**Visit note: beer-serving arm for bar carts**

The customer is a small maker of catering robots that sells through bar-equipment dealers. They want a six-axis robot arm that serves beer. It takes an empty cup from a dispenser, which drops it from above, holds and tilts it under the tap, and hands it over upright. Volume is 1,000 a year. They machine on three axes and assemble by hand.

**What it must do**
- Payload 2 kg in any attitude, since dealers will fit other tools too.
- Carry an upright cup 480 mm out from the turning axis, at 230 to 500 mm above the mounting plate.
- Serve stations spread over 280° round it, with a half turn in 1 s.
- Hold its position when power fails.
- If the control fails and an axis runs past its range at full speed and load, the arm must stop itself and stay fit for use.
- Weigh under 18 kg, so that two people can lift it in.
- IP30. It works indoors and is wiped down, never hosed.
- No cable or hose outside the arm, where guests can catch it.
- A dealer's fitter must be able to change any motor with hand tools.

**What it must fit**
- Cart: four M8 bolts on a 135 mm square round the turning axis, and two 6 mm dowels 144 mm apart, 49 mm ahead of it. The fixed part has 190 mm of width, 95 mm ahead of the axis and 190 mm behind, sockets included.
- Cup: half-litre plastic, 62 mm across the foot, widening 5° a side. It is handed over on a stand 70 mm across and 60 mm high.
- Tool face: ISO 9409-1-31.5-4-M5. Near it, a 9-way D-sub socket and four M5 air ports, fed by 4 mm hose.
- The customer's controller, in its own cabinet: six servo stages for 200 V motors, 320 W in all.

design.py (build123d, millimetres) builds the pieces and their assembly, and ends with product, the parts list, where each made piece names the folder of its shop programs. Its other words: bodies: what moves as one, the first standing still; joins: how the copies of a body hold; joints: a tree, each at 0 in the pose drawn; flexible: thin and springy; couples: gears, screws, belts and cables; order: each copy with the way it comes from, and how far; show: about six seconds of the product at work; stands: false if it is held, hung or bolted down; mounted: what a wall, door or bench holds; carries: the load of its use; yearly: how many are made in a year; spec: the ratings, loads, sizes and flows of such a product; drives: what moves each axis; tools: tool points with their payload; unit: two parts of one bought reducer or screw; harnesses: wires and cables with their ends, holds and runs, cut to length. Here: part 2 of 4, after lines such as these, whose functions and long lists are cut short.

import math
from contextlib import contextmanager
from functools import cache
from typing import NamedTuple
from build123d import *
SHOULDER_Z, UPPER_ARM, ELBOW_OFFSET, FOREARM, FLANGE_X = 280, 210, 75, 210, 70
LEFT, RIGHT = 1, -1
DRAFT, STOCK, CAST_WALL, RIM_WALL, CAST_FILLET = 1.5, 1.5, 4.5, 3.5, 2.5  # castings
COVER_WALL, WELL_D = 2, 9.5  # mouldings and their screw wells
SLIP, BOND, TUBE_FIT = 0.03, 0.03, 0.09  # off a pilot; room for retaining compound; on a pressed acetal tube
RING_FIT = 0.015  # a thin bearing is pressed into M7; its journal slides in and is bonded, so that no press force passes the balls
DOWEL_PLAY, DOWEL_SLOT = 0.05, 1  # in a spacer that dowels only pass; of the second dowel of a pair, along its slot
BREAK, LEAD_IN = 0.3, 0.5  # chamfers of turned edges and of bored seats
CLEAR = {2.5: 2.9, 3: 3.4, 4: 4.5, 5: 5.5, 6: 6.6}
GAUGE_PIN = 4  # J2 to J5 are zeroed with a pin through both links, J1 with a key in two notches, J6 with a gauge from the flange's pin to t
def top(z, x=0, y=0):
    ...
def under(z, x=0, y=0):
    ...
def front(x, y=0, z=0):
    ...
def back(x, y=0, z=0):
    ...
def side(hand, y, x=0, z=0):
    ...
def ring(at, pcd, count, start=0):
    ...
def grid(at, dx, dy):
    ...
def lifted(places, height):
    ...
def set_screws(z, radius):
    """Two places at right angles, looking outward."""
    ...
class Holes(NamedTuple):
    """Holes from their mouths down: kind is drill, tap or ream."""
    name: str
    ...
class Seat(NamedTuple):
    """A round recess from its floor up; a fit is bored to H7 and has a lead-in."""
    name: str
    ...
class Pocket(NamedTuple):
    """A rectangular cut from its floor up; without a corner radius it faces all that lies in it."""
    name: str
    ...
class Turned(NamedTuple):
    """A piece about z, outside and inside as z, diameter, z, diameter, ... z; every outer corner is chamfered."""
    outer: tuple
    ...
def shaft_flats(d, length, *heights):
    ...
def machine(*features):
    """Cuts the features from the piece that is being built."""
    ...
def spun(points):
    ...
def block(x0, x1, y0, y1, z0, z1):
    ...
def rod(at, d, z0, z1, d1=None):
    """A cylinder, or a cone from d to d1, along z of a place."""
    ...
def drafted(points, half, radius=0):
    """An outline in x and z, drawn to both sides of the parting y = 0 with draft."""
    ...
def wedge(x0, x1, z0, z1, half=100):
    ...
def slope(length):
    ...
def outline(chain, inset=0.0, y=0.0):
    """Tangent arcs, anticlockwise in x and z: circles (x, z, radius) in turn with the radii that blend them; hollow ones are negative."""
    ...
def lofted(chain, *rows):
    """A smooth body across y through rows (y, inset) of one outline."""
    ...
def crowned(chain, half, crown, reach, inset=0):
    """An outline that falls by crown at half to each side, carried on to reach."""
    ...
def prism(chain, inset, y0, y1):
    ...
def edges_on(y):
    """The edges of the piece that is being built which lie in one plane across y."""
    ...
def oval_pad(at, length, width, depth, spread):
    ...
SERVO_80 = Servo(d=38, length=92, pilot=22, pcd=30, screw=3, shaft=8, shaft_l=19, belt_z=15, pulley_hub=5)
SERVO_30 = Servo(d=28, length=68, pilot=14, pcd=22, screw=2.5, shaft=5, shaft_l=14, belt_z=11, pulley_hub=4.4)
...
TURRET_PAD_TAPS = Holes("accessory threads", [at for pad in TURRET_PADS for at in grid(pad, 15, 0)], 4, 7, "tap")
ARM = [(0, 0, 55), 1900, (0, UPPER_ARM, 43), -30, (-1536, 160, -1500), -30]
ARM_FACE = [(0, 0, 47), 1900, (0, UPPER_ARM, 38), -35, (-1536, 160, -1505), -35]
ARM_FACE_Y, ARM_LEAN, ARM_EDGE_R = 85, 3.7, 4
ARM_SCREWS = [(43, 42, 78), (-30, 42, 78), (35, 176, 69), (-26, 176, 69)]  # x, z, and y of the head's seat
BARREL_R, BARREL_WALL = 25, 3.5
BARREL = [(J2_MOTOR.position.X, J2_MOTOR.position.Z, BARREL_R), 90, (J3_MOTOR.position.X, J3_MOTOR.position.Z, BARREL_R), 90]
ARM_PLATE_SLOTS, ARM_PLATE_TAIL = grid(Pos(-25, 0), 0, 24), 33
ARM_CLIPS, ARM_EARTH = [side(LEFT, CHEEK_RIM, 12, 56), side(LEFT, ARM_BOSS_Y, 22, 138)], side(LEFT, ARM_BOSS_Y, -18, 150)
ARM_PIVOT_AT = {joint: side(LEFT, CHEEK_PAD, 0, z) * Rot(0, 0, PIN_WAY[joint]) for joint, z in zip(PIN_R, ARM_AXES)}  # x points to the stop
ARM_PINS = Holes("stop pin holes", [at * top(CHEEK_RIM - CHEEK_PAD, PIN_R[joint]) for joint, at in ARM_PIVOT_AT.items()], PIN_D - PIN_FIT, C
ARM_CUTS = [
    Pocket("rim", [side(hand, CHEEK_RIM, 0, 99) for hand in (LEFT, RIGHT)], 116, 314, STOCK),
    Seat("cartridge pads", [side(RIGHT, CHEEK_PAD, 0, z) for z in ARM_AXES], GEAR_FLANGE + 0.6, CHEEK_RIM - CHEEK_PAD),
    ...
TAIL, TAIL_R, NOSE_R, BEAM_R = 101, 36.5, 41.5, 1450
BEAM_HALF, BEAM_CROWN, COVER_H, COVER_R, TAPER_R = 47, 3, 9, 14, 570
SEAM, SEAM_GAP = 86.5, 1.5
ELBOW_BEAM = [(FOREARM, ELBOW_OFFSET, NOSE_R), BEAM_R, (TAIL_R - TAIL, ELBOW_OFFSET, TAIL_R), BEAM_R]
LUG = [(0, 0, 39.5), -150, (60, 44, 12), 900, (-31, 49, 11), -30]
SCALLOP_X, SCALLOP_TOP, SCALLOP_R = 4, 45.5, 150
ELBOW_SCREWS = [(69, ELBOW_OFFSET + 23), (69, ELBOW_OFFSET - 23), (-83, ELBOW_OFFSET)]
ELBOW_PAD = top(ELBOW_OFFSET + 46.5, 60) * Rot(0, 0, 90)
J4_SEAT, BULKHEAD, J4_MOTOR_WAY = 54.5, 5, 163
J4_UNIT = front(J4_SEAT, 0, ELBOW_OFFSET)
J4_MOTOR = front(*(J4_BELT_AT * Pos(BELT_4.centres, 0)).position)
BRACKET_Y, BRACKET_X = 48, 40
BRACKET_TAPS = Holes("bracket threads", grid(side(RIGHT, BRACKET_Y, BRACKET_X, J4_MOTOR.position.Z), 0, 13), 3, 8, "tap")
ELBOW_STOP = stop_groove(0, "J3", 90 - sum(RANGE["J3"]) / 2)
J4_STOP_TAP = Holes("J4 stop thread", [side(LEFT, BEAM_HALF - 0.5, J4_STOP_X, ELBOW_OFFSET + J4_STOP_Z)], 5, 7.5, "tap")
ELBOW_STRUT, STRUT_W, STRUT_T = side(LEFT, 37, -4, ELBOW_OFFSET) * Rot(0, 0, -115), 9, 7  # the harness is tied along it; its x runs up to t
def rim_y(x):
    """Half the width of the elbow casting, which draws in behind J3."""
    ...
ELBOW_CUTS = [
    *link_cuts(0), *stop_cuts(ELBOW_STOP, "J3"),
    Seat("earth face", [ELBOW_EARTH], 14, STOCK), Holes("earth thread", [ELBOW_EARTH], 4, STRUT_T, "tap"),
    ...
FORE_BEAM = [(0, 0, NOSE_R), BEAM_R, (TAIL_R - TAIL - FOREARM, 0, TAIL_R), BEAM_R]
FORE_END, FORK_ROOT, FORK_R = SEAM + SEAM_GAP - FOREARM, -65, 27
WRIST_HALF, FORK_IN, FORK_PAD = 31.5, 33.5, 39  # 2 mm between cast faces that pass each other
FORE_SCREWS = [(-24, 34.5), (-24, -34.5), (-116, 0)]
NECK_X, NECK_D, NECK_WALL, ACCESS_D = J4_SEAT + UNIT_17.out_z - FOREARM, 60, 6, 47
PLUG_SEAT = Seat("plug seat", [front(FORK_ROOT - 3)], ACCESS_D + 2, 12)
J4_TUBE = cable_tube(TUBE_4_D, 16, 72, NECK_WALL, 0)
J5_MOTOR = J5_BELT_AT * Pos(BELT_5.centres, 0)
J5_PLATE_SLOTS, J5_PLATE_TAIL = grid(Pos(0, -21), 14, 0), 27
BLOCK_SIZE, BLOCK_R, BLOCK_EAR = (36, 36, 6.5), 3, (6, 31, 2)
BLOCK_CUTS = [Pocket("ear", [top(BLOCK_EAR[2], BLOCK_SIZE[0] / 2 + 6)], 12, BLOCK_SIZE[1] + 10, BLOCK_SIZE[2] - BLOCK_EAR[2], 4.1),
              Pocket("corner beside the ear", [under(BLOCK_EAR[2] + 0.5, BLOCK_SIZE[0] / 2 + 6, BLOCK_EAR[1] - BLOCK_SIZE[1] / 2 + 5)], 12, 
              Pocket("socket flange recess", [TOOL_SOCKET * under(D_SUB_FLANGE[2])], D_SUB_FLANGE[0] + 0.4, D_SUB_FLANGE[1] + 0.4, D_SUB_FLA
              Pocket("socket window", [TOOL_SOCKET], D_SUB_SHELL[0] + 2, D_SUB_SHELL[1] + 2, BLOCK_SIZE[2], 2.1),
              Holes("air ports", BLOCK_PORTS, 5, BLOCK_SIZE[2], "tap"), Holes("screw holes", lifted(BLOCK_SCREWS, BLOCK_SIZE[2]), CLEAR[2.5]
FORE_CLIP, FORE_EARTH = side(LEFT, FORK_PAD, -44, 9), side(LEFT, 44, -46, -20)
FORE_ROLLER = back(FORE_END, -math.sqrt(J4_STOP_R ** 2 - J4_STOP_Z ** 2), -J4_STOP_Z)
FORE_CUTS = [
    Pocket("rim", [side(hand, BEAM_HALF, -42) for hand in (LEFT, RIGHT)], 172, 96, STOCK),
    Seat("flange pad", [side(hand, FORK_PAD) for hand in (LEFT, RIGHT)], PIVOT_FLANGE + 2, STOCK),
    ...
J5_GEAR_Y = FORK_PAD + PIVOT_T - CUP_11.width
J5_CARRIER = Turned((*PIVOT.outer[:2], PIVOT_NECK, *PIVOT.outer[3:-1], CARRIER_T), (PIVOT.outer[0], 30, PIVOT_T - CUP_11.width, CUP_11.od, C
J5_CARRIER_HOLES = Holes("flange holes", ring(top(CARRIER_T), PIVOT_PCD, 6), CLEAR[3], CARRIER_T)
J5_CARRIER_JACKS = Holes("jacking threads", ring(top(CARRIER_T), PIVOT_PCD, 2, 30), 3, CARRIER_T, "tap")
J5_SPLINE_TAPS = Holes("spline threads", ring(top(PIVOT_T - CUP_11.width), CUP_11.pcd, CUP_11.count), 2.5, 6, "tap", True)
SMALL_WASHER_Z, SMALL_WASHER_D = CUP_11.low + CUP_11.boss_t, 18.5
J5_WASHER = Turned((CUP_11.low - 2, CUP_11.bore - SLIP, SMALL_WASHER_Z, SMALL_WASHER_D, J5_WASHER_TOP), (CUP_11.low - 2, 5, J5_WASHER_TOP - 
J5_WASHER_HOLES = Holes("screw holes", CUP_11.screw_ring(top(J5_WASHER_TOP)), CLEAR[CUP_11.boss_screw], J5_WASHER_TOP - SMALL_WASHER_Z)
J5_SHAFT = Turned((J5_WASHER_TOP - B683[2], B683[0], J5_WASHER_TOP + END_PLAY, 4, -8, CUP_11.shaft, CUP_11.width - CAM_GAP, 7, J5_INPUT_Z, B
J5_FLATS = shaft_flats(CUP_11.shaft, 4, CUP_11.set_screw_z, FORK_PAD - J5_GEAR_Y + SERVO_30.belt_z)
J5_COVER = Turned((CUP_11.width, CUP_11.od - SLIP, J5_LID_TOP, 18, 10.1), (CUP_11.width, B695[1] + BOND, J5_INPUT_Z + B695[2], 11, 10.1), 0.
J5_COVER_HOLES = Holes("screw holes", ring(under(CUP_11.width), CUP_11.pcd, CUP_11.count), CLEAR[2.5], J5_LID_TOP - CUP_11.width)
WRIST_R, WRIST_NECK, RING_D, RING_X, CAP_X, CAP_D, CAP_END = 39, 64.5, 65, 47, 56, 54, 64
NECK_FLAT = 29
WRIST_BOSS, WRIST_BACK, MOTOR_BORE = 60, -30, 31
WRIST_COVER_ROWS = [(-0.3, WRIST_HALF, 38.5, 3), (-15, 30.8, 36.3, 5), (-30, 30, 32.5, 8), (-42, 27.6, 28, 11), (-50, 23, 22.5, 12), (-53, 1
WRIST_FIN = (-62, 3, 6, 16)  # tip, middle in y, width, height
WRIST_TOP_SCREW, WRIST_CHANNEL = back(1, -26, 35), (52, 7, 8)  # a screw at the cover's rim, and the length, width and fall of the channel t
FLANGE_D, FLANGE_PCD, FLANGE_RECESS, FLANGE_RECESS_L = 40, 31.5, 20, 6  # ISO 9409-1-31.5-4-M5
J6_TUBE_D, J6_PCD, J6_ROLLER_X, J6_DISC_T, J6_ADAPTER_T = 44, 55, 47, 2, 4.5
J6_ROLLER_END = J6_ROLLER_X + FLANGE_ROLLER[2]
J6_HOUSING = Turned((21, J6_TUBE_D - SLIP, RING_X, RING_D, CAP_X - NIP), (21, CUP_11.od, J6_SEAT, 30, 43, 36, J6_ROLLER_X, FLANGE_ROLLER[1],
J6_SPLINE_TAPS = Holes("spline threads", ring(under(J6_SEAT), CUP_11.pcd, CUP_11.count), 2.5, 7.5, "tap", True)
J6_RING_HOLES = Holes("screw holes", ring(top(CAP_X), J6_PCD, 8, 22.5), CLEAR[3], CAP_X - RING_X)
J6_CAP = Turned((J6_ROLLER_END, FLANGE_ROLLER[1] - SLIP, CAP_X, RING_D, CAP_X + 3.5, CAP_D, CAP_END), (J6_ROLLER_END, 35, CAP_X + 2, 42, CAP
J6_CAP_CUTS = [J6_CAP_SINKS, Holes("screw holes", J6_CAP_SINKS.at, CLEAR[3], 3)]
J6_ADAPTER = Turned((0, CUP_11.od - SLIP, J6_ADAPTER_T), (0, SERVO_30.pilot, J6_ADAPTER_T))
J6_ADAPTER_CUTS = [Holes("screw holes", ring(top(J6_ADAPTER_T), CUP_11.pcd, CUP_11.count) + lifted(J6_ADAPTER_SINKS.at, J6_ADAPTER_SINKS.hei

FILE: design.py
J6_DISC, J6_WASHER = (Turned((0, d, J6_DISC_T), (0, CUP_11.bore, J6_DISC_T), 0.2) for d in (29, SMALL_WASHER_D))
J6_DISC_HOLES = Holes("screw holes", CUP_11.screw_ring(top(J6_DISC_T)), CLEAR[CUP_11.boss_screw], J6_DISC_T)
J6_DISC_DOWELS = Holes("dowel holes", CUP_11.dowel_ring(top(J6_DISC_T)), CUP_DOWEL + DOWEL_PLAY, J6_DISC_T, "ream")
FLANGE_SHOULDER = J6_ROLLER_X + 0.02  # the clamp disc nips the bearing by this much, and seats on the shoulder
FLANGE_COLLAR, FLANGE_SHIM_BORE, FLANGE_SHIM_T = 30, 25.4, 0.3  # a shim, picked to suit the bearing's width, sets that nip; its bore clears the journal's corner
TOOL_FLANGE = Turned((J6_ROLLER_X - 4, CUP_11.bore - SLIP, FLANGE_SHOULDER, FLANGE_ROLLER[0], J6_ROLLER_END + FLANGE_SHIM_T, FLANGE_COLLAR, CAP_X + 2.5, FLANGE_D - 0.02, FLANGE_X))
FLANGE_TAPS = Holes("tool threads", ring(top(FLANGE_X), FLANGE_PCD, 4, 45), 5, 8, "tap", True)
FLANGE_PIN = Holes("pin hole", [top(FLANGE_X, FLANGE_PCD / 2)], 5, 7, "ream", True)
FLANGE_CUTS = [Seat("centre recess", [top(FLANGE_X - FLANGE_RECESS_L)], FLANGE_RECESS, FLANGE_RECESS_L, True), FLANGE_TAPS, FLANGE_PIN,
               Holes("cup threads", CUP_11.screw_ring(under(FLANGE_SHOULDER)), CUP_11.boss_screw, 6.5, "tap", True),
               Holes("cup dowel holes", CUP_11.dowel_ring(under(FLANGE_SHOULDER)), CUP_DOWEL, CUP_DOWEL_DEPTH, "ream", True)]
CUP_FLOOR = side(RIGHT, J5_GEAR_Y + CUP_11.low) * Rot(0, 0, 30)
WRIST_EARTH = back(WRIST_BACK, -16, 18)
WRIST_TOP_TAP = Holes("top cover thread", [WRIST_TOP_SCREW], 3, 6, "tap", True)
WRIST_COVER_TAPS = Holes("cover threads", [back(WRIST_BACK, 19 * k, 19 * k) for k in (1, -1)], 3, 6.5, "tap", True)
WRIST_CUTS = [
    Seat("inner ring relief", [side(hand, WRIST_HALF - THIN[2] - 0.7) for hand in (LEFT, RIGHT)], THIN[1] - 3, THIN[2] + 0.7),
    Seat("bearing seat", [side(hand, WRIST_HALF - THIN[2]) for hand in (LEFT, RIGHT)], THIN[1] - RING_FIT, THIN[2], True),
    Seat("cup room", [CUP_FLOOR], 30, 6),
    Holes("cup pilot", [CUP_FLOOR], CUP_11.bore, 5, "ream"), Holes("cup threads", CUP_11.screw_ring(CUP_FLOOR), CUP_11.boss_screw, 6.5, "tap"),
    Holes("cup dowel holes", CUP_11.dowel_ring(CUP_FLOOR), CUP_DOWEL, CUP_DOWEL_DEPTH, "ream", True),
    Holes("J5 zeroing hole", [side(LEFT, WRIST_HALF, GAUGE_R["J5"])], GAUGE_PIN, 5, "ream", True),
    Pocket("neck flats", [side(hand, NECK_FLAT, WRIST_R + 5) for hand in (LEFT, RIGHT)], 14, 44, WRIST_HALF - NECK_FLAT, 4.1),
    Seat("top screw face", [WRIST_TOP_SCREW], 7, STOCK),
    Seat("neck face", [front(RING_X)], WRIST_NECK + 4, 4),
    Seat("gear bore", [front(16.3)], J6_TUBE_D, RING_X - 16.3, True),
    Holes("gear threads", ring(front(RING_X), J6_PCD, 8, 22.5), 3, 9, "tap", True),
    Pocket("back face", [back(WRIST_BACK)], 68, 56, 4), WRIST_COVER_TAPS, Holes("earth thread", [WRIST_EARTH], 4, 7.5, "tap", True),
]

# ---------------------------------------------------------------- cup fork, from the flange's face
FORK_BOSS, FORK_BOSS_L, FORK_T, FORK_ROOT_T, FORK_PILOT = 48, 18, 16, 22, 4
CUP_X, CUP_D, CUP_TAPER, CUP_LEAD_IN, FORK_OUTSIDE, FORK_L = 94, 71, 5, 3, 86, 118
FORK_MOUTH = 66  # it passes the foot of a standing cup of up to 0.5 l
FORK_SLOPE = 4.5  # the stem thins from its root toward the ring
FORK_SLOPE_L = (FORK_ROOT_T - FORK_T) / 2 / math.tan(math.radians(FORK_SLOPE))
FORK_FACES = (top(0), under(0))
FORK_TINES = Pocket("tines", [face * top(FORK_T / 2, FORK_BOSS_L + FORK_SLOPE_L + 40) for face in FORK_FACES], 80, FORK_OUTSIDE + 26, FORK_ROOT_T / 2 - FORK_T / 2, 10.5)
FORK_STEM = Pocket("stem", [face * top(FORK_ROOT_T / 2, FORK_BOSS_L) * Rot(0, FORK_SLOPE, 0) * Pos(FORK_SLOPE_L / 2 + 0.1, 0) for face in FORK_FACES], FORK_SLOPE_L + 0.2, FORK_OUTSIDE + 26, 3.2, 10.5)
FORK_SCREW_SEAT, FORK_SCREW_Z = 9, FLANGE_PCD / 2 * math.sin(math.radians(45))
CUP_BELL = FORK_T * math.tan(math.radians(CUP_TAPER))
CUP_LAND = CUP_D + CUP_BELL * (1 - 2 * CUP_LEAD_IN / FORK_T)  # where the taper meets the funnel
FORK_CUTS = [
    Holes("screw holes", ring(back(0), FLANGE_PCD, 4, 45), CLEAR[5], FORK_SCREW_SEAT),
    Holes("pin hole", [back(0, FLANGE_PCD / 2)], FLANGE_PIN.d + 0.1, 4, "drill", True),
    Pocket("screw pockets", [at for face in (top(6.5), under(-6.5)) for at in grid(face * Pos(FORK_SCREW_SEAT + 12, 0), 0, 2 * FORK_SCREW_Z)], 24, 13, FORK_BOSS / 2, 2.1),
    Pocket("mouth", [top(-FORK_T / 2 - 0.5, FORK_L - 8)], 36, FORK_MOUTH, FORK_T + 0.5, 8.5),
]


# ================================================================ castings: a skin with its stock, less a cored room, less the machining
@cache
def base_skin():
    h, low = FOOT / 2, -STOCK - slope(FOOT / 2)
    foot = [(h + 0.5, low), (h + 0.5, FOOT_H), (SADDLE_HALF, FOOT_H), (SADDLE_HALF, SADDLE_H)]
    arch = [(ARCH_HALF - 2, ARCH_H - slope(h)), (ARCH_HALF - 2, low)]
    end, rise = BOX_END - STOCK - slope(BOX_HALF), math.tan(math.radians(BOX_SLOPE))
    with BuildPart() as skin:
        with BuildSketch(Plane.XZ):  # column, flaring to the turret's rim
            with BuildLine():
                Polyline((RIM_R, BAND_Z), (RIM_R, BASE_H + 5), (0, BASE_H + 5), (0, PAD_H), (COLUMN_R, PAD_H), (COLUMN_R, FLARE_Z))
                TangentArc((COLUMN_R, FLARE_Z), (RIM_R, BAND_Z), tangent=(0, 1))
            make_face()
        revolve(axis=Axis.Z)
        add(wedge(-100, 100, 0, BASE_H + STOCK + slope(RIM_R)), mode=Mode.INTERSECT)
        with BuildPart():
            half = arch + foot
            add(drafted(half + [(-x, z) for x, z in half[::-1]], h, 5))
            with BuildSketch(Plane.XY.offset(low - 1)):
                RectangleRounded(FOOT + 2, FOOT, FOOT_R + 2)
            extrude(amount=50, mode=Mode.INTERSECT)
            with BuildSketch(Plane.XY.offset(PAD_H + STOCK)):
                with Locations((-PAD_FROM - 20, PAD_FROM + 20), (PAD_FROM + 20, PAD_FROM + 20)):
                    RectangleRounded(38, 38, 10)
            pads = extrude(amount=12, taper=-5, mode=Mode.PRIVATE).rotate(Axis((0, h, PAD_H + STOCK), (1, 0, 0)), -DRAFT)
            add([pads, pads.mirror(Plane.XZ)], mode=Mode.SUBTRACT)
        for hand in (LEFT, RIGHT):  # sunk panel over each arch
            with BuildSketch(Plane(side(hand, h, 0, PANEL_H - 20))):
                RectangleRounded(2 * ARCH_HALF - 1, 40, 4)
            extrude(amount=-1, taper=20, mode=Mode.SUBTRACT)
        add(drafted([(end, BOX_LOW), (-40, BOX_LOW), (-40, BOX_HIGH + 3 + 65 * rise), (end + 65, BOX_HIGH + 3 + 65 * rise), (end + 8, BOX_HIGH + 3 + 8 * rise), (end, BOX_HIGH - 4.5)], BOX_HALF))
    return skin.part


@cache
def base_room(reach=6):
    r, ledge, recess, sill = COLUMN_R - CAST_WALL, BASE_H - DECK_T, BOTTOM_D / 2 - 1, BOX_LOW + CAST_WALL + 0.5
    with BuildPart() as room:
        add(spun([(0, -reach), (recess, -reach), (recess, BOTTOM_Z - STOCK), (FLOOR_HOLE / 2, BOTTOM_Z - STOCK), (FLOOR_HOLE / 2, BOX_FLOOR), (r - 4, BOX_FLOOR), (r, BOX_FLOOR + 4),
                  (r, ledge - 12), (r - 2, ledge - 6), (r - 2, BASE_H + reach), (0, BASE_H + reach)]))
        half = BOX_HALF - CAST_WALL  # the rear box, less its screw bosses, and its mouth
        add([block(BOX_END + RIM_WALL, -40, -half, half, BOX_FLOOR, ledge - 14), block(BOX_END + RIM_WALL, -FOOT / 2 - 3, -half, half, sill, BOX_FLOOR)])
        add(block(RIM_WALL, 80, -half, half, -25, -RIM_WALL).moved(FLAP_SEAT) - rod(top(0), 2 * COLUMN_R, 0, BASE_H))
        add([block(-6, 6, -6, 6, -12, 0).moved(at) for at in BASE_REAR_TAPS.at + BASE_FLAP_TAPS.at], mode=Mode.SUBTRACT)
        add(block(BOX_END - reach, BOX_END + FLAP - 12, -BOX_MOUTH, BOX_MOUTH, sill, BOX_HIGH + 8 + reach))
        add([block(x - STOCK, x + 13, y - 5, y + 5, BOX_LOW, z + 5) for x, y, z in (at.position for at in BASE_EARTHS)], mode=Mode.SUBTRACT)  # earth bosses
        with BuildSketch(Plane.XY.offset(ledge - 14)):  # lugs under the deck
            with Locations(*ring(Location((0, 0, 0), DECK.orientation), DECK_PCD + 10, 6, 30)):
                SlotCenterToCenter(10, 13)
        extrude(amount=14 + STOCK, mode=Mode.SUBTRACT)
    return room.part


def make_base():
    with BuildPart() as base:
        add(base_skin())
        add(base_room(), mode=Mode.SUBTRACT)
        machine(*BASE_CUTS, BOLT_PADS)
    return base.part


def turret_body(inset, low):
    """A dome that blends into a flat-sided, waisted neck."""
    with BuildPart() as body:
        with BuildSketch(Plane.YZ.shift_origin((0, 0, DOME_Z))) as section:
            Circle(DOME_R - inset)
            Rectangle(2 * (LINK_HALF - inset), 500)
            fillet(section.vertices().filter_by(lambda v: 80 < v.Y < 120), DOME_BLEND + inset)
            Rectangle(300, 300, align=(Align.CENTER, Align.MIN), mode=Mode.INTERSECT)
        revolve(section.sketch.rotate(Axis((0, 0, DOME_Z), (0, 1, 0)), -90), Axis((0, 0, DOME_Z), (0, 1, 0)), 180)
        add(rod(top(low), 2 * (RIM_R - inset), 0, 250), mode=Mode.INTERSECT)
        add(crowned(WAIST, LINK_HALF, TURRET_CROWN, RIM_R + 1, inset), mode=Mode.INTERSECT)
    return body.part


@cache
def turret_skin():
    with BuildPart() as skin:
        add(turret_body(0, TURRET_LOW - 5))
        add(wedge(-100, 100, TURRET_LOW - STOCK - slope(RIM_R), 400), mode=Mode.INTERSECT)
        add([oval_pad(at, 25, 16, 2.5, 4) for at in TURRET_PADS])
    return skin.part


def cartridge_sleeve(z, outside):
    """Metal that a link's core leaves standing: the sleeve with its web, and the boss of the thin bearing."""
    return [rod(side(RIGHT, -WEB - STOCK, 0, z), outside, 0, 50), rod(side(LEFT, LINK_HALF - 10, 0, z), outside, 0, 20)]


def stop_backing(groove):
    """Metal round a stop groove."""
    return groove._replace(width=STOP_W + 2 * RIM_WALL, height=STOP_DEPTH + STOP_FLOOR).shape().moved(groove.at[0] * top(-STOP_FLOOR))


def cartridge_room(z, reach):
    nose, r = GEAR_Y + GEAR_END + STOCK, SLEEVE_BORE / 2
    return [spun([(0, nose), (18, nose), (20, WEB - WEB_RELIEF), (r, WEB - WEB_RELIEF), (r, LINK_HALF + reach), (0, LINK_HALF + reach)]).moved(side(RIGHT, 0, 0, z)),
            rod(side(LEFT, 20, 0, z), THIN[1] - 6, 0, LINK_HALF - 20 + reach)]


@cache
def turret_room(reach=6):
    with BuildPart() as room:
        add(turret_body(CAST_WALL, TURRET_LOW))
        add(rod(top(TURRET_LOW), 2 * (RIM_R - CAST_WALL), -reach, 0))
        add(cartridge_sleeve(SHOULDER_Z, SLEEVE_D + 1), mode=Mode.SUBTRACT)
        add([stop_backing(TURRET_STOP), rod(gauge_place(LINK_HALF, SHOULDER_Z, "J2"), 11, -9, 0)], mode=Mode.SUBTRACT)
        add([block(x - 12, x + 12, -40, 40, TURRET_SEAT - STOCK, TURRET_SEAT + 40) for x in (-49.5, 49.5)], mode=Mode.SUBTRACT)  # ledges for the adapter
        add(block(STOP_R - 4, RIM_R, -STOP_LUG_HALF, STOP_LUG_HALF, TURRET_LOW + 1, TURRET_SEAT), mode=Mode.SUBTRACT)  # J1 stop lug
        add(block(-13, 13, 75, RIM_R, TURRET_LOW + 2, 180), mode=Mode.SUBTRACT)  # behind the zeroing face
        add(rod(VENT_TAP.at[0], 11, -VENT_TAP.depth, 0), mode=Mode.SUBTRACT)
        add(cartridge_room(SHOULDER_Z, reach))
    return room.part


def make_turret():
    with BuildPart() as turret:
        add(turret_skin())
        add(turret_room(), mode=Mode.SUBTRACT)
        machine(*TURRET_CUTS, TURRET_PAD_TAPS)
    return turret.part


def arm_cheek(hand):
    high, floor = CHEEK_RIM + STOCK, CHEEK_PAD + STOCK
    with BuildPart() as cheek:
        add(lofted(ARM, (hand * CHEEK_IN, -slope(CHEEK_RIM - CHEEK_IN)), (hand * high, slope(STOCK))))
        with BuildPart(mode=Mode.SUBTRACT):  # belt or cable pocket, less the bosses
            add(lofted(ARM, (hand * floor, RIM_WALL + slope(high - floor)), (hand * (high + 1), RIM_WALL)))
            fillet(edges_on(hand * floor), CAST_FILLET)
            for x, z, _ in ARM_SCREWS:
                with BuildSketch(Plane(side(hand, floor, x + math.copysign(6, x), z))):
                    SlotCenterToCenter(12, 10)
                extrude(amount=15, taper=DRAFT, mode=Mode.SUBTRACT)
            if hand == LEFT:
                for d, places in ((12, [*ARM_CLIPS, ARM_EARTH]), (PIN_BOSS, ARM_PINS.at)):
                    add([rod(at, d, floor - at.position.Y, STOCK, d - 0.8) for at in places], mode=Mode.SUBTRACT)
                with BuildSketch(Plane(ARM_PIVOT_AT["J3"] * top(STOCK, PIN_R["J3"] + 7))):  # ties the J3 pin's boss to the rim
                    Rectangle(10, 10)
                extrude(amount=11.5, taper=DRAFT, mode=Mode.SUBTRACT)
    return cheek.part


def barrel_room(reach=CHEEK_RIM):
    return prism(BARREL, BARREL_WALL, -reach, reach)


@cache
def upper_arm_skin():
    with BuildPart() as skin:
        add([arm_cheek(LEFT), arm_cheek(RIGHT), crowned(BARREL, CHEEK_IN, 0.6, CHEEK_IN + 1, -0.2)])
        fillet([e for face in skin.faces().filter_by(Plane.XZ) if abs(face.center().Y) < CHEEK_PAD for root in face.inner_wires() for e in root.edges()], CAST_FILLET)
    return skin.part


def make_upper_arm():
    with BuildPart() as arm:
        add(upper_arm_skin())
        add(barrel_room(), mode=Mode.SUBTRACT)
        machine(*ARM_CUTS)
    return arm.part


def beam_plan(grow, hands=(LEFT, RIGHT)):
    """Elbow and forearm from above, grow outside the casting's sides; with one hand it reaches far to the other."""
    ends = [[(x, hand * (rim_y(x) + grow) if hand in hands else hand * 150) for x in (300, 0, -80, -160)] for hand in (LEFT, RIGHT)]
    with BuildPart() as plan:
        with BuildSketch(Plane.XY.offset(-100)):
            with BuildLine():
                for hand, (a, b, c, d) in zip((LEFT, RIGHT), ends):
                    Line(a, b)
                    ThreePointArc(b, c, d) if hand in hands else Line(b, d)
                Line(ends[0][0], ends[1][0])
                Line(ends[0][3], ends[1][3])
            make_face()
        extrude(amount=300, dir=(0, 0, 1))
    return plan.part


def scallop(hand, grow=0):
    """The room that a cheek's top sweeps under the elbow."""
    d = 2 * (SCALLOP_R + grow)
    return rod(side(hand, LINK_HALF - grow, SCALLOP_X, SCALLOP_TOP - SCALLOP_R), d, 0, 30, d + 2 * slope(30))


def bracket_pad():
    z = J4_MOTOR.position.Z
    return block(BRACKET_X - 5, J4_SEAT - BULKHEAD + 1, BRACKET_TAPS.depth - BRACKET_Y, -BRACKET_Y - STOCK, z - 11, z + 11)


@cache
def elbow_skin():
    with BuildPart() as skin:
        add(crowned(ELBOW_BEAM, BEAM_HALF, BEAM_CROWN, BEAM_HALF + 2))
        add(beam_plan(0), mode=Mode.INTERSECT)
        add(wedge(-150, SEAM + STOCK + slope(BEAM_HALF), 0, 150), mode=Mode.INTERSECT)
        add([scallop(LEFT), scallop(RIGHT)], mode=Mode.SUBTRACT)
        add(crowned(LUG, LINK_HALF, 2.5, LINK_HALF, -2))
        add(oval_pad(ELBOW_PAD * top(3), 38, 11, 6, 3) & wedge(0, 99, 0, ELBOW_PAD.position.Z + STOCK + slope(20)))
        add(bracket_pad())
    return skin.part


@cache
def elbow_room(reach=6):
    wall = J4_SEAT - BULKHEAD
    with BuildPart() as room:
        add(crowned(ELBOW_BEAM, BEAM_HALF, BEAM_CROWN - 1, BEAM_HALF + reach, CAST_WALL))
        add(block(wall, 300, -99, 99, 0, 150) - block(J4_SEAT + STOCK, SEAM - 3, 4 - BEAM_HALF, BEAM_HALF - 4, 0, 150), mode=Mode.SUBTRACT)
        add([scallop(hand, CAST_WALL) & block(-60, SEAM, -BEAM_HALF - 0.5, BEAM_HALF + 0.5, 0, 99) for hand in (LEFT, RIGHT)], mode=Mode.SUBTRACT)
        add(prism(LUG, CAST_WALL + 0.5, CAST_WALL - LINK_HALF, LINK_HALF - CAST_WALL) & block(-99, wall, -99, 99, -99, 99))
        add([*cartridge_sleeve(0, SLEEVE_D + 1), stop_backing(ELBOW_STOP)], mode=Mode.SUBTRACT)
        add(block(-48, 48, -STRUT_W / 2, STRUT_W / 2, -STRUT_T, STOCK).moved(ELBOW_STRUT), mode=Mode.SUBTRACT)
        add(cartridge_room(0, reach))
        add(rod(J4_UNIT, UNIT_17.od - 2 * STOCK, STOCK, SEAM - J4_SEAT + reach))
        add(rod(J4_UNIT, UNIT_17.body - 2 * STOCK, -BULKHEAD - 1, STOCK + 1))
        add([rod(side(hand, 0, *ELBOW_SCREWS[2]), 9, 29, BEAM_HALF) & beam_plan(0.5) for hand in (LEFT, RIGHT)], mode=Mode.SUBTRACT)  # bosses of the tail screws, each on a rib
        add([block(-TAIL, ELBOW_SCREWS[2][0], hand * 29, hand * 36, ELBOW_OFFSET - 3, ELBOW_OFFSET + 3) for hand in (LEFT, RIGHT)], mode=Mode.SUBTRACT)
        add([rod(side(hand, 36, x, z), 11, 0, 10) for hand in (LEFT, RIGHT) for x, z in ELBOW_SCREWS[:2]], mode=Mode.SUBTRACT)
        add([bracket_pad(), rod(J4_STOP_TAP.at[0], 11, -7, 0)], mode=Mode.SUBTRACT)
    return room.part


def make_elbow_housing():
    with BuildPart() as housing:
        add(elbow_skin())
        add(elbow_room(), mode=Mode.SUBTRACT)
        machine(*ELBOW_CUTS)
    return housing.part


def fork_gap(grow=0, reach=60):
    with BuildPart() as gap:
        with BuildSketch():
            with Locations((FORK_ROOT + 80, 0)):
                RectangleRounded(160 + 2 * grow, 2 * (FORK_IN + grow), FORK_R + grow)
        extrude(amount=reach, both=True)
    return gap.part

@cache
def forearm_skin():
    high, floor = BEAM_HALF + STOCK, FORK_PAD + STOCK
    with BuildPart() as skin:
        add(crowned(FORE_BEAM, BEAM_HALF, BEAM_CROWN, high))
        add(wedge(FORE_END - STOCK - slope(high), 99, -99, 99), mode=Mode.INTERSECT)
        add(rod(front(FORE_END), NECK_D + 2 * STOCK, -20, 0) & wedge(NECK_X - OUTPUT_PILOT - STOCK - slope(NECK_D / 2), 99, -99, 99))
        with BuildPart(mode=Mode.PRIVATE) as pocket:  # belt or cable pocket, less the bosses
            add(lofted(FORE_BEAM, (floor, BEAM_CROWN + RIM_WALL + slope(high - floor)), (high + 1, BEAM_CROWN + RIM_WALL)))
            fillet(edges_on(floor), CAST_FILLET)
            split(bisect_by=Plane(front(FORE_END + CAST_WALL, floor) * Rot(0, DRAFT, 0)))
            for x, z in FORE_SCREWS:
                with BuildSketch(Plane(side(LEFT, floor, x - 5 * (not z), z + math.copysign(5, z) * bool(z)))):
                    SlotCenterToCenter(10, 10, 90 * bool(z))
                extrude(amount=12, taper=DRAFT, mode=Mode.SUBTRACT)
        add([pocket.part, pocket.part.mirror(Plane.XZ)], mode=Mode.SUBTRACT)
        add(rod(FORE_EARTH, 11, -4, STOCK, 10))
    return skin.part


@cache
def forearm_room(reach=6):
    with BuildPart() as room:
        add(crowned(FORE_BEAM, FORK_PAD, BEAM_CROWN, BEAM_HALF + reach, CAST_WALL - 0.5))
        add(block(FORE_END + CAST_WALL + 0.5, FORK_ROOT + 7, -FORK_IN, 99, -99, 38), mode=Mode.INTERSECT)
        add(fork_gap(4), mode=Mode.SUBTRACT)
        add([rod(side(LEFT, 35, *FORE_SCREWS[2]), 11, 0, 60), rod(FORE_ROLLER, 11, -15, 0)], mode=Mode.SUBTRACT)
        with BuildSketch(Plane(J5_MOTOR * Pos(-TAKE_UP / 2 + 0.5, 0, -8))):
            SlotCenterToCenter(TAKE_UP - 1, SERVO_30.d + 2)
        extrude(amount=16 + reach)
    return room.part


def make_forearm():
    with BuildPart() as forearm:
        add(forearm_skin())
        add([fork_gap(), forearm_room()], mode=Mode.SUBTRACT)
        machine(*FORE_CUTS)
    return forearm.part


@cache
def wrist_skin():
    edge = WRIST_R - slope(WRIST_HALF) / 2
    with BuildPart() as skin:
        with BuildSketch():  # barrel, drafted to both sides
            Polygon((edge, WRIST_HALF), (0, WRIST_HALF), (0, -WRIST_HALF), (edge, -WRIST_HALF), (edge + slope(WRIST_HALF), 0), align=None)
        revolve(axis=Axis.Y)
        add(rod(front(10), WRIST_NECK, 0, RING_X) & block(0, 99, -NECK_FLAT - STOCK, NECK_FLAT + STOCK, -99, 99))
        add(wedge(0, RING_X + STOCK + slope(WRIST_HALF), -99, 99), mode=Mode.INTERSECT)
        add([rod(side(hand, 0), WRIST_BOSS + 2 * slope(WRIST_HALF), 0, WRIST_HALF, WRIST_BOSS) for hand in (LEFT, RIGHT)])
        add(wedge(WRIST_BACK - STOCK - slope(24), -5, -24.5, 24.5, 24))
    return skin.part


@cache
def wrist_room(reach=6):
    with BuildPart() as room:
        add(rod(front(WRIST_BACK), MOTOR_BORE, -reach, 60))
        add(rod(front(18), J6_TUBE_D - 2 * STOCK, 0, RING_X - 18 + reach))
        add(rod(side(LEFT, 5), 27, 0, WRIST_HALF - 5 + reach))
        add(block(WRIST_BACK - reach, 0, 5, 21.5, -9, 14.5))  # way for the motor's sockets and leads
    return room.part


def make_wrist_housing():
    with BuildPart() as housing:
        add(wrist_skin())
        add(wrist_room(), mode=Mode.SUBTRACT)
        machine(*WRIST_CUTS, WRIST_TOP_TAP)
    return housing.part


# ================================================================ mouldings: what the cavity forms, less what the core forms
def wells(seats):
    return [rod(at, WELL_D, 0, 20, WELL_D + 1) for at in seats]


def notches(seats, wall=0):
    """Wells that run out along x, through the edge of their panel."""
    with BuildPart() as notch:
        with BuildSketch(Plane.XY.offset(-3 * wall)):
            SlotCenterPoint((5, 0), (0, 0), WELL_D + 2 * wall)
        extrude(amount=20, taper=-2 * DRAFT)
    return [notch.part.moved(at) for at in seats]


def screw_pins(seats, d=CLEAR[4]):
    return [rod(at, d + 0.6, -25, 0, d) for at in seats]


def arm_shell(wall):
    face = outline(ARM_FACE, wall).rotate(Axis.X, ARM_LEAN).moved(Pos(0, ARM_FACE_Y - wall, 0))
    with BuildPart() as shell:
        add(Solid.make_loft([outline(ARM, 1.1 * wall, CHEEK_RIM), face], True))
        fillet(shell.faces().filter_by(GeomType.PLANE).sort_by(Axis.Y)[-1].edges(), ARM_EDGE_R - wall)
    return shell.part


@cache
def arm_cover_forms():
    seats = [side(LEFT, y, x, z) for x, z, y in ARM_SCREWS]
    with BuildPart() as outside:
        add(arm_shell(0))
        add(wells(seats), mode=Mode.SUBTRACT)
    with BuildPart() as inside:
        add(arm_shell(COVER_WALL))
        add([rod(at, WELL_D + 3.5, -COVER_WALL, 12, WELL_D + 4) for at in seats], mode=Mode.SUBTRACT)
        add([rod(at, 7.6, -20, 0, 8.2) for at in seats], mode=Mode.SUBTRACT)
        add(screw_pins(seats))
    return outside.part, inside.part


def beam_shell(wall, x0, x1):
    """A side panel with a rounded edge on the outline of elbow and forearm, ending at x0 and x1."""
    inset = BEAM_CROWN - COVER_R + math.sqrt(COVER_R ** 2 - (COVER_R - COVER_H) ** 2)
    with BuildPart() as shell:
        add(prism(ELBOW_BEAM, inset + wall, 10, 70))
        add(beam_plan(COVER_H - wall), mode=Mode.INTERSECT)
        fillet([e for e in shell.edges() if min(v.Y for v in e.vertices()) > 20 and e.geom_type != GeomType.LINE], COVER_R - wall)
        add(beam_plan(0), mode=Mode.SUBTRACT)
        add(wedge(x0 + wall - slope(BEAM_HALF), x1 - wall + slope(BEAM_HALF), 0, 150), mode=Mode.INTERSECT)
    return shell.part


def panel_forms(shell, room, seats, dents, backings):
    with BuildPart() as outside:
        add(shell)
        add(dents, mode=Mode.SUBTRACT)
    with BuildPart() as inside:
        add(room)
        add(backings, mode=Mode.SUBTRACT)
        add(screw_pins(seats))
    return outside.part, inside.part


def elbow_shell(wall):
    """The panel with its scallop; inside, the scallop's wall and the end wall run into it on half the wall's thickness"""
    with BuildPart() as shell:
        add(beam_shell(wall, -150, SEAM))
        add(scallop(LEFT, wall), mode=Mode.SUBTRACT)
        if wall:
            walls = shell.faces().filter_by(GeomType.CONE)[0], shell.faces().sort_by(Axis.X)[-1]
            fillet([e for face in walls for e in face.edges() if e.center().Y > rim_y(e.center().X) + wall / 2], wall / 2)
    return shell.part


@cache
def elbow_cover_forms():
    seats = [side(LEFT, rim_y(x) + 3, x, z) for x, z in ELBOW_SCREWS]
    return panel_forms(elbow_shell(0), elbow_shell(COVER_WALL), seats, wells(seats), [rod(at, WELL_D + 3.5, -6, 12, WELL_D + 4.5) for at in seats])


@cache
def forearm_cover_forms():
    seats = [side(LEFT, BEAM_HALF + 3, x + FOREARM, z + ELBOW_OFFSET) * Rot(0, 0, out) for (x, z), out in zip(FORE_SCREWS, (-90, 90, 180))]
    forms = panel_forms(*[beam_shell(wall, SEAM + SEAM_GAP, 290) for wall in (0, COVER_WALL)], seats, notches(seats), notches(seats, COVER_WALL))
    return [form.moved(Pos(-FOREARM, 0, -ELBOW_OFFSET)) for form in forms]


def wrist_shell(wall):
    with BuildPart() as shell:
        for k, (x, half, high, corner) in enumerate(WRIST_COVER_ROWS):
            lean = (k / (len(WRIST_COVER_ROWS) - 1)) ** 2
            with BuildSketch(Plane.YZ.offset(x + wall * lean)):
                RectangleRounded(2 * half - wall * (2 - lean), 2 * high - wall * (2 - lean), corner - wall * (1 - lean / 2))
        loft()
    return shell.part


def wrist_channel(wall):
    """The sunk way to the top screw, from its head's seat backward."""
    length, width, fall = WRIST_CHANNEL
    with BuildPart() as channel:
        for depth, low, grow in ((5 - wall, 0, 0), (length, fall, 2)):
            with BuildSketch(Plane(WRIST_TOP_SCREW * top(depth, 0, low - 7))):
                RectangleRounded(width + grow + 2 * wall, 20 + 2 * wall, 3 + wall)
        loft()
    return channel.part


@cache
def wrist_cover_forms():
    seats, (tip, y, width, height) = lifted(WRIST_COVER_TAPS.at, 9), WRIST_FIN
    with BuildPart() as outside:
        add(wrist_shell(0))
        with BuildSketch(Plane(back(WRIST_COVER_ROWS[-1][0], y))):
            RectangleRounded(width, height, 2)
        extrude(amount=WRIST_COVER_ROWS[-1][0] - tip, taper=3)
        add([wrist_channel(0)] + [rod(at, 7, 0, 20, 8) for at in seats], mode=Mode.SUBTRACT)
        add(rod(WRIST_TOP_SCREW, 5.8, 0, 2, 6))  # the top screw's foot
    with BuildPart() as inside:
        add(wrist_shell(COVER_WALL))
        with BuildSketch(Plane(back(WRIST_COVER_ROWS[-1][0] + 3, y))):
            RectangleRounded(width - 3, height - 3, 0.8)
        extrude(amount=WRIST_COVER_ROWS[-1][0] - tip + 1, taper=3)
        add([rod(at, 10, -COVER_WALL, 20, 11) for at in seats] + [rod(at, 7, -9, 0, 7.4) for at in seats], mode=Mode.SUBTRACT)
        add(wrist_channel(1.2) + rod(WRIST_TOP_SCREW, 7.6, 0, 4, 8), mode=Mode.SUBTRACT)
        add(screw_pins(seats, CLEAR[3]) + [rod(WRIST_TOP_SCREW, CLEAR[3] + 0.2, -1, 5, CLEAR[3])])
        add([rod(side(hand, 27), WRIST_BOSS + 1.5, 0, 6) for hand in (LEFT, RIGHT)])  # notches round the bearing bosses
    return outside.part, inside.part


def moulded(forms, hand=LEFT):
    with BuildPart() as piece:
        add(forms[0])
        add(forms[1], mode=Mode.SUBTRACT)
        if hand == RIGHT:
            mirror(about=Plane.XZ, mode=Mode.REPLACE)
    return piece.part


def make_left_arm_cover():
    return moulded(arm_cover_forms())


def make_right_arm_cover():
    return moulded(arm_cover_forms(), RIGHT)


def make_left_elbow_cover():
    return moulded(elbow_cover_forms())


def make_right_elbow_cover():
    return moulded(elbow_cover_forms(), RIGHT)


def make_forearm_cover():
    return moulded(forearm_cover_forms())


def make_wrist_cover():
    return moulded(wrist_cover_forms())


def make_stop_buffer():
    """Polyurethane, 55 Shore D: it fills the end of a stop groove, cups the pin, and is held by its foot"""
    with BuildPart() as buffer:
        with BuildSketch():
            Circle(STOP_W / 2)
            Rectangle(BUFFER_L - 2, STOP_W, align=(Align.MIN, Align.CENTER))
            with Locations((BUFFER_L, 0)):
                Circle(PIN_D / 2, mode=Mode.SUBTRACT)
        extrude(amount=STOP_DEPTH, taper=1)
        add(rod(under(0), BUFFER_FOOT + BUFFER_FIT, 0, STOP_FLOOR, BUFFER_FOOT + BUFFER_FIT / 2))
    return buffer.part


# ================================================================ J1 stop
def stop_box_plan():
    with BuildSketch() as plan:
        Circle(STOP_BOX_R)
        Circle(GUIDE_R - GUIDE_T / 2, mode=Mode.SUBTRACT)
        with Locations((STOP_BOX_FROM, 0)):
            Rectangle(STOP_BOX_R, STOP_BOX_W, align=(Align.MIN, Align.CENTER), mode=Mode.INTERSECT)
        fillet(plan.vertices().filter_by(lambda v: abs(v.Y) > 1), 2)
    return plan.face()


def make_j1_stop_housing():
    with BuildPart() as housing:
        extrude(stop_box_plan(), amount=STOP_BOX_H, dir=(0, 0, -1))
        machine(*STOP_BOX_CUTS)
    return housing.part


def make_j1_stop_slider():
    """A wedge between the two buffers, on a curved guide bar; its outer part rises through the deck as the nose."""
    flank = math.radians(STOP_FLANK)
    apex = STOP_LUG_HALF / math.sin(flank)
    flanks = [(apex, 0), *[(SLIDER_R + 1, hand * (SLIDER_R + 1 - apex) * math.tan(flank)) for hand in (RIGHT, LEFT)]]
    with BuildPart() as slider:
        with BuildSketch(Plane.XY.offset(-STOP_BOX_DEPTH)) as foot:
            Polygon(*flanks, align=None)
            Circle(SLIDER_R, mode=Mode.INTERSECT)
            Circle(GUIDE_R, mode=Mode.SUBTRACT)
            SlotArc(Edge.make_circle(GUIDE_R, start_angle=-GUIDE_SWEEP / 2, end_angle=GUIDE_SWEEP / 2), GUIDE_T)
            fillet(foot.edges().filter_by(GeomType.LINE).vertices(), SLIDER_FILLET)
        extrude(amount=STOP_BOX_DEPTH - SLIDER_PLAY)
        with BuildSketch(Plane.XY.offset(-SLIDER_PLAY)) as nose:
            Polygon(*flanks, align=None)
            Circle(SLIDER_R, mode=Mode.INTERSECT)
            Circle(STOP_NOSE_IN, mode=Mode.SUBTRACT)
            fillet(nose.edges().filter_by(GeomType.LINE).vertices(), SLIDER_FILLET)
        extrude(amount=SLIDER_PLAY + DECK_T + STOP_NOSE_H)
        chamfer(slider.edges().group_by(Axis.Z)[-1], LEAD_IN)
    return slider.part


def make_j1_stop_buffer():
    """Cast polyurethane bar, 90 Shore A: it is nipped between the slider and the end of its room, and is free to bulge."""
    with BuildPart() as buffer:
        Box(J1_BUFFER_L, J1_BUFFER_W, J1_BUFFER_H, align=(Align.CENTER, Align.CENTER, Align.MIN))
    return buffer.part


# ================================================================ turned and milled pieces
FORK_PLUG = Turned((0, PLUG_SEAT.d - 0.2, 4), edge=LEAD_IN)


def turned(body, *features):
    with BuildPart() as piece:
        add(body.shape())
        machine(*features)
    return piece.part


def make_deck():
    return turned(DECK_BODY, *DECK_CUTS)


def make_j1_cable_tube():
    return turned(J1_TUBE)


def make_j4_cable_tube():
    return turned(J4_TUBE)


def make_fork_plug():
    return turned(FORK_PLUG)


def make_gear_housing():
    return turned(GEAR_HOUSING, GEAR_FLANGE_HOLES, GEAR_SPLINE_TAPS, GEAR_RETAINER_TAPS)


def make_output_hub():
    return turned(OUTPUT_HUB, HUB_CUP_TAPS, HUB_LINK_TAPS, HUB_DOWELS)


def make_cup_washer():
    return turned(CUP_WASHER, CUP_WASHER_HOLES)


def make_input_shaft():
    return turned(INPUT_SHAFT, INPUT_FLATS)


def make_input_cover():
    return turned(INPUT_COVER, INPUT_COVER_HOLES, INPUT_COVER_GROOVE)


def make_hollow_pivot():
    return turned(PIVOT, PIVOT_HOLES, PIVOT_JACKS, PIVOT_NOTCH)


def make_j5_gear_carrier():
    return turned(J5_CARRIER, J5_CARRIER_HOLES, J5_CARRIER_JACKS, J5_SPLINE_TAPS)


def make_j5_cup_washer():
    return turned(J5_WASHER, J5_WASHER_HOLES)


def make_j5_input_shaft():
    return turned(J5_SHAFT, J5_FLATS)


def make_j5_input_cover():
    return turned(J5_COVER, J5_COVER_HOLES)


def make_j6_gear_housing():
    return turned(J6_HOUSING, J6_RING_HOLES, J6_SPLINE_TAPS)


def make_j6_seal_cap():
    return turned(J6_CAP, *J6_CAP_CUTS)


def make_j6_motor_adapter():
    return turned(J6_ADAPTER, *J6_ADAPTER_CUTS)


def make_j6_clamp_disc():
    return turned(J6_DISC, J6_DISC_HOLES, J6_DISC_DOWELS)


def make_j6_cup_washer():
    return turned(J6_WASHER, J6_DISC_HOLES)


def make_tool_flange():
    return turned(TOOL_FLANGE, *FLANGE_CUTS)


def pulley_d(teeth):
    return round(teeth * BELT_PITCH / math.pi - 2 * BELT_LAND, 2)


def tooth_gaps(teeth, z0, z1):
    """HTD 3M grooves, the first on -x."""
    with BuildPart() as gaps:
        with BuildSketch(Plane.XY.offset(z0)):
            with PolarLocations(pulley_d(teeth) / 2 - GROOVE_DEPTH + GROOVE_W / 2 + 0.5, teeth, 180):
                SlotCenterToCenter(1, GROOVE_W)
        extrude(amount=z1 - z0)
    return gaps.part


def hollow_pulley_blank(unit, belt):
    """Its recess seats on the gear's input end at z = 0."""
    return (Turned((-PULLEY_WEB, pulley_d(belt.driven), PULLEY_PILOT), (-PULLEY_WEB, unit.bore + 0.5, 0, unit.in_d + SLIP, PULLEY_PILOT), 0.2),
            Holes("screw holes", ring(top(0), unit.in_pcd, 6), CLEAR[3], PULLEY_WEB))


def hollow_pulley(unit, belt):
    with BuildPart() as pulley:
        add(turned(*hollow_pulley_blank(unit, belt)))
        add(tooth_gaps(belt.driven, -PULLEY_WEB, PULLEY_PILOT), mode=Mode.SUBTRACT)
    return pulley.part


def make_j1_pulley():
    return hollow_pulley(UNIT_20, BELT_1)


def make_j4_pulley():
    return hollow_pulley(UNIT_17, BELT_4)


def make_turret_adapter():
    with BuildPart() as plate:
        with BuildSketch(Plane.XY.offset(-OUTPUT_PILOT)):
            RectangleRounded(*ADAPTER_SIZE, ADAPTER_R)
        extrude(amount=ADAPTER_T + OUTPUT_PILOT)
        machine(*ADAPTER_CUTS)
    return plate.part


def make_service_block():
    with BuildPart() as manifold:
        with BuildSketch():
            with Locations((BLOCK_EAR[0] / 2, 0)):
                RectangleRounded(BLOCK_SIZE[0] + BLOCK_EAR[0], BLOCK_SIZE[1], BLOCK_R)
        extrude(amount=BLOCK_SIZE[2])
        machine(*BLOCK_CUTS)
    return manifold.part


def fork_plan(start):
    """The fork from above, from x = start: a stem that flares into the ring round the cup."""
    r, flare = FORK_OUTSIDE / 2, math.radians(18)
    neck, shoulder = (FORK_BOSS_L, FORK_BOSS / 2), (CUP_X - r * math.sin(flare), r * math.cos(flare))
    tip = (FORK_L, math.sqrt(r ** 2 - (FORK_L - CUP_X) ** 2))
    with BuildSketch() as plan:
        with BuildLine():
            Polyline((-2 * FORK_PILOT, 0), (-2 * FORK_PILOT, neck[1]), neck)
            TangentArc(neck, shoulder, tangent=(1, 0))
            RadiusArc(shoulder, tip, r)
            Line(tip, (FORK_L, 0))
            mirror(about=Plane.XZ)
        make_face()
        split(bisect_by=Plane.YZ.offset(start))
    return plan.face()


def make_cup_fork():
    with BuildPart() as fork:
        extrude(fork_plan(FORK_BOSS_L), amount=FORK_ROOT_T / 2, both=True)
        machine(FORK_TINES, FORK_STEM)
        high, low, land = FORK_T / 2, -FORK_T / 2, CUP_LAND / 2
        add(spun([(0, low), ((CUP_D - CUP_BELL) / 2, low), (land, high - CUP_LEAD_IN), (land + CUP_LEAD_IN, high), (0, high)]).moved(Pos(CUP_X, 0)), mode=Mode.SUBTRACT)  # the cup's taper, under a funnel
        add([rod(front(0), FORK_BOSS, 0, FORK_BOSS_L), rod(back(0), FLANGE_RECESS - 0.1, 0, FORK_PILOT)])
        machine(*FORK_CUTS)
    return fork.part


# ================================================================ sheet pieces
def plate(blank, thickness):
    with BuildPart() as piece:
        extrude(blank, amount=thickness)
    return piece.part


def disc_blank(d, bore, pcd, count, screw):
    with BuildSketch() as blank:
        Circle(d / 2)
        if bore:
            Circle(bore / 2, mode=Mode.SUBTRACT)
        with PolarLocations(pcd / 2, count):
            Circle(CLEAR[screw] / 2, mode=Mode.SUBTRACT)
    return blank.sketch


def make_bottom_plate():
    return plate(disc_blank(BOTTOM_D, 0, 2 * BASE_BOTTOM_TAPS.at[0].position.X, 4, 4), SHEET)


def notch_plug(inner, thickness):
    """It closes a J1 notch from x = inner out to the rim, with room for silicone at its sides."""
    half = J1_NOTCH_W / 2 - 0.1
    with BuildPart() as plug:
        add(rod(top(0), 2 * RIM_R, 0, thickness) & block(inner, RIM_R + 1, -half, half, -1, thickness + 1))
    return plug.part


def make_base_notch_plug():
    return notch_plug(DECK_D / 2 + 0.5, BASE_NOTCH_H)


def make_turret_notch_plug():
    return notch_plug(RIM_R - CAST_WALL, PLATE_T)


def make_bearing_retainer():
    return plate(disc_blank(GEAR_D - 0.2, 47, RETAINER_PCD, 8, 2.5), SHEET)


def motor_plate(servo, box, corner, slots, screw, thickness):
    """A plate on a motor's face, with slots along the belt; box is x0, x1, y0, y1."""
    x0, x1, y0, y1 = box
    with BuildPart() as piece:
        with BuildSketch():
            with Locations(((x0 + x1) / 2, (y0 + y1) / 2)):
                RectangleRounded(x1 - x0, y1 - y0, corner)
            Circle(servo.d / 2 + 0.5)
            Circle(servo.pilot / 2 + 0.1, mode=Mode.SUBTRACT)
            with PolarLocations(servo.pcd / 2, 4, 45):
                Circle(CLEAR[servo.screw] / 2, mode=Mode.SUBTRACT)
            with Locations(*slots):
                SlotCenterToCenter(TAKE_UP, CLEAR[screw], mode=Mode.SUBTRACT)
        extrude(amount=thickness)
    return piece.part


def make_j1_motor_plate():
    x, y = J1_POSTS[0].position.X - BELT_1.centres, abs(J1_POSTS[0].position.Y)
    return motor_plate(SERVO_80, (x - 7.5, x + 7.5, -y - 6, y + 6), 5, grid(Pos(x, 0), 0, 2 * y), 4, PLATE_T)


def make_arm_motor_plate():
    return motor_plate(SERVO_80, (-ARM_PLATE_TAIL, 0, -17.5, 17.5), 5, ARM_PLATE_SLOTS, 4, PLATE_T)

def make_j5_motor_plate():
    return motor_plate(SERVO_30, (-13, 13, -J5_PLATE_TAIL + 1, 0), 4, J5_PLATE_SLOTS, 3, SHEET)


def bent(first, second, angle, width, thickness):
    """A strip that comes along x to a corner of its inner faces at the origin, and turns up toward z by angle on a radius of its thickness."""
    a = math.radians(angle)
    tip, out = Vector(second * math.cos(a), second * math.sin(a)), Vector(math.sin(a), -math.cos(a)) * thickness
    with BuildPart() as strip:
        with BuildSketch(Plane.XZ):
            with BuildLine():
                FilletPolyline((-first, 0), (0, 0), tip, radius=thickness)
                FilletPolyline((-first, -thickness), (thickness * math.tan(a / 2), -thickness), tip + out, radius=2 * thickness)
                Line((-first, 0), (-first, -thickness))
                Line(tip, tip + out)
            make_face()
        extrude(amount=width / 2, both=True)
    return strip.part


REAR_COVER_AT = Location(Plane((BOX_END, 0, BOX_HIGH), (0, 0, 1), (1, 0, 0)))
REAR_STRIP = (BOX_HIGH - REAR_LOW, FLAP, 90 - BOX_SLOPE, 2 * REAR_HALF, PLATE_T)


def in_rear_cover(name, places, d, kind="drill"):
    return Holes(name, [REAR_COVER_AT.inverse() * at for at in places], d, PLATE_T, kind)


BOARD_POSTS = grid(BOARD * under(-BOARD_POST - PLATE_T), *BOARD_HOLES)
REAR_HOLES = [in_rear_cover("screws", lifted(BASE_REAR_TAPS.at + BASE_FLAP_TAPS.at, PLATE_T), CLEAR[4]),
              in_rear_cover("main socket", [MAIN_SOCKET], MAIN_SHELL[0] + 0.4), in_rear_cover("signal socket", [SIGNAL_SOCKET], SIGNAL_SHELL[0] + 0.4),
              in_rear_cover("board posts", BOARD_POSTS, CLEAR[3]), in_rear_cover("air inlets", AIR_INLETS, 8.2),
              in_rear_cover("threads", grid(MAIN_SOCKET, MAIN_SHELL[2], MAIN_SHELL[2]) + grid(SIGNAL_SOCKET, SIGNAL_SHELL[2], SIGNAL_SHELL[2]) + grid(BATTERY * under(-PLATE_T), 0, BATTERY_EARS), 3, "tap")]
SADDLE_STRIP = (SADDLE_SIZE[0] + 5, SADDLE_SIZE[1], 90, SADDLE_SIZE[2], PLATE_T)
SADDLE_HOLES = [Holes("screw", [top(0, -SADDLE_SIZE[0])], CLEAR[4], PLATE_T)]
BRACKET_REACH = BRACKET_Y + J4_MOTOR.position.Y
BRACKET_AT = Location(Plane(J4_MOTOR.position + (SHEET, -BRACKET_REACH, 0), (0, -1, 0), (1, 0, 0)))
BRACKET_STRIP = (BRACKET_REACH + 16, BRACKET_X - BRACKET_AT.position.X + 5, 90, 32, SHEET)
BRACKET_HOLES = [Holes("pilot", [top(0, -BRACKET_REACH)], J4_SERVO.pilot + 0.2, SHEET), Holes("motor screws", ring(top(0, -BRACKET_REACH), J4_SERVO.pcd, 4, 45), CLEAR[J4_SERVO.screw], SHEET),
                 Pocket("slots", [BRACKET_AT.inverse() * at for at in BRACKET_TAPS.at], CLEAR[3], CLEAR[3] + 6, SHEET, 1.6)]


def folded(strip, holes):
    with BuildPart() as piece:
        add(bent(*strip))
        machine(*holes)
    return piece.part


def make_rear_cover():
    return folded(REAR_STRIP, REAR_HOLES)


def make_cable_saddle():
    return folded(SADDLE_STRIP, SADDLE_HOLES)


def make_j4_motor_bracket():
    return folded(BRACKET_STRIP, BRACKET_HOLES)


def make_encoder_board():
    with BuildPart() as board:
        with BuildSketch():
            Rectangle(*BOARD_SIZE[:2])
            with GridLocations(*BOARD_HOLES, 2, 2):
                Circle(1.6, mode=Mode.SUBTRACT)
        extrude(amount=BOARD_SIZE[2])
    return board.part


# ================================================================ bought units
HEADS = {"ISO4762": {2.5: (4.5, 2.5, 2), 3: (5.5, 3, 2.5), 4: (7, 4, 3), 5: (8.5, 5, 4), 6: (10, 6, 5)},
         "ISO7380": {2.5: (4.7, 1.4, 1.5), 3: (5.7, 1.65, 2), 4: (7.6, 2.2, 2.5), 5: (9.5, 2.75, 3)},
         "ISO4026": {2: (2, 0, 0.9), 3: (3, 0, 1.5)}}  # diameter, height, key


@cache
def make_screw(standard, d, length):
    head, high, key = HEADS[standard][d]
    crown = {"ISO4762": [(head / 2, 0), (head / 2, 0.9 * high), (0.45 * head, high)], "ISO4026": [],
             "ISO7380": [(head / 2, 0), (head / 2, 0.15 * high), (0.45 * head, 0.45 * high), (0.35 * head, 0.8 * high), (0.23 * head, high)]}[standard]
    with BuildPart() as screw:
        add(spun([(0, -length), (0.38 * d, -length), (d / 2, 0.12 * d - length), (d / 2, 0), *crown, (0, high)]))
        with BuildSketch(Plane.XY.offset(high)):
            RegularPolygon(key / 2, 6, major_radius=False)
        extrude(amount=-(0.55 * high or 1.2), mode=Mode.SUBTRACT)
    return screw.part


def servo_sockets(servo):
    """Mouths of the power and the encoder socket: on the shoulders beside the encoder cap, or on the side of the small frame."""
    if servo.d > 30:
        return [under(ENCODER_CAP - servo.length, 0, y) for y in (12.5, -12.5)]
    return [side(LEFT, servo.d / 2 - 1.5, 0, z - servo.length) for z in (16, 8.5)]


def make_servo_case(servo):
    with BuildPart() as case:
        add(Turned((-servo.length, servo.d - 2, 22 - servo.length, servo.d, 0, servo.pilot, PILOT_L), edge=0.4).shape())
        add(rod(top(0), servo.shaft + 0.1, -30, PILOT_L), mode=Mode.SUBTRACT)
        add([rod(at, servo.screw, -6, 0) for at in ring(top(0), servo.pcd, 4, 45)], mode=Mode.SUBTRACT)
        for at, (w, h) in zip(servo_sockets(servo), (POWER_PLUG, ENCODER_PLUG)):
            if servo.d > 30:
                add(block(-20, 20, -7, 7, 0, ENCODER_CAP).moved(at), mode=Mode.SUBTRACT)
            else:
                add(block(-w / 2 - 0.6, w / 2 + 0.6, -h / 2 - 0.6, h / 2 + 0.6, -7, 0).moved(at))
            add(block(-w / 2, w / 2, -h / 2, h / 2, -6, 1).moved(at), mode=Mode.SUBTRACT)
    return case.part


def make_servo_shaft(servo):
    return turned(Turned((-29.8, servo.shaft, servo.shaft_l)), shaft_flats(servo.shaft, servo.shaft_l, servo.shaft_l / 2 + PILOT_L + 1))


def make_circular_spline(cup):
    return turned(Turned((0, cup.od, cup.width), (0, cup.teeth_d + 0.1, cup.width)), Holes("", ring(top(cup.width), cup.pcd, cup.count), CLEAR[cup.screw], cup.width))


def make_flexspline(cup):
    r, t, b = cup.teeth_d / 2 - 0.1, 0.012 * cup.teeth_d, cup.boss_d / 2
    with BuildPart() as flexspline:
        add(spun([(cup.bore / 2, cup.low), (b, cup.low), (b, cup.low + t), (r - 4 * t, cup.low + t), (r - t / 2, cup.low + 4 * t), (r - t / 2, -t), (r, 0), (r, cup.width - 0.3), (r - 1.5 * t, cup.width - 0.3),
                  (r - 1.5 * t, cup.low + 4.5 * t), (r - 4.5 * t, cup.low + 2 * t), (b, cup.low + 2 * t), (b, cup.low + cup.boss_t), (cup.bore / 2, cup.low + cup.boss_t)]))
        machine(Holes("screws", cup.screw_ring(under(cup.low)), CLEAR[cup.boss_screw], cup.boss_t))
        if cup.dowel_pcd:
            machine(Holes("dowels", cup.dowel_ring(under(cup.low)), CUP_DOWEL, cup.boss_t))
    return flexspline.part


def cam_screws(cup, radius):
    return [Rot(0, 0, -90) * at for at in set_screws(cup.width + cup.hub_l / 2, radius)]
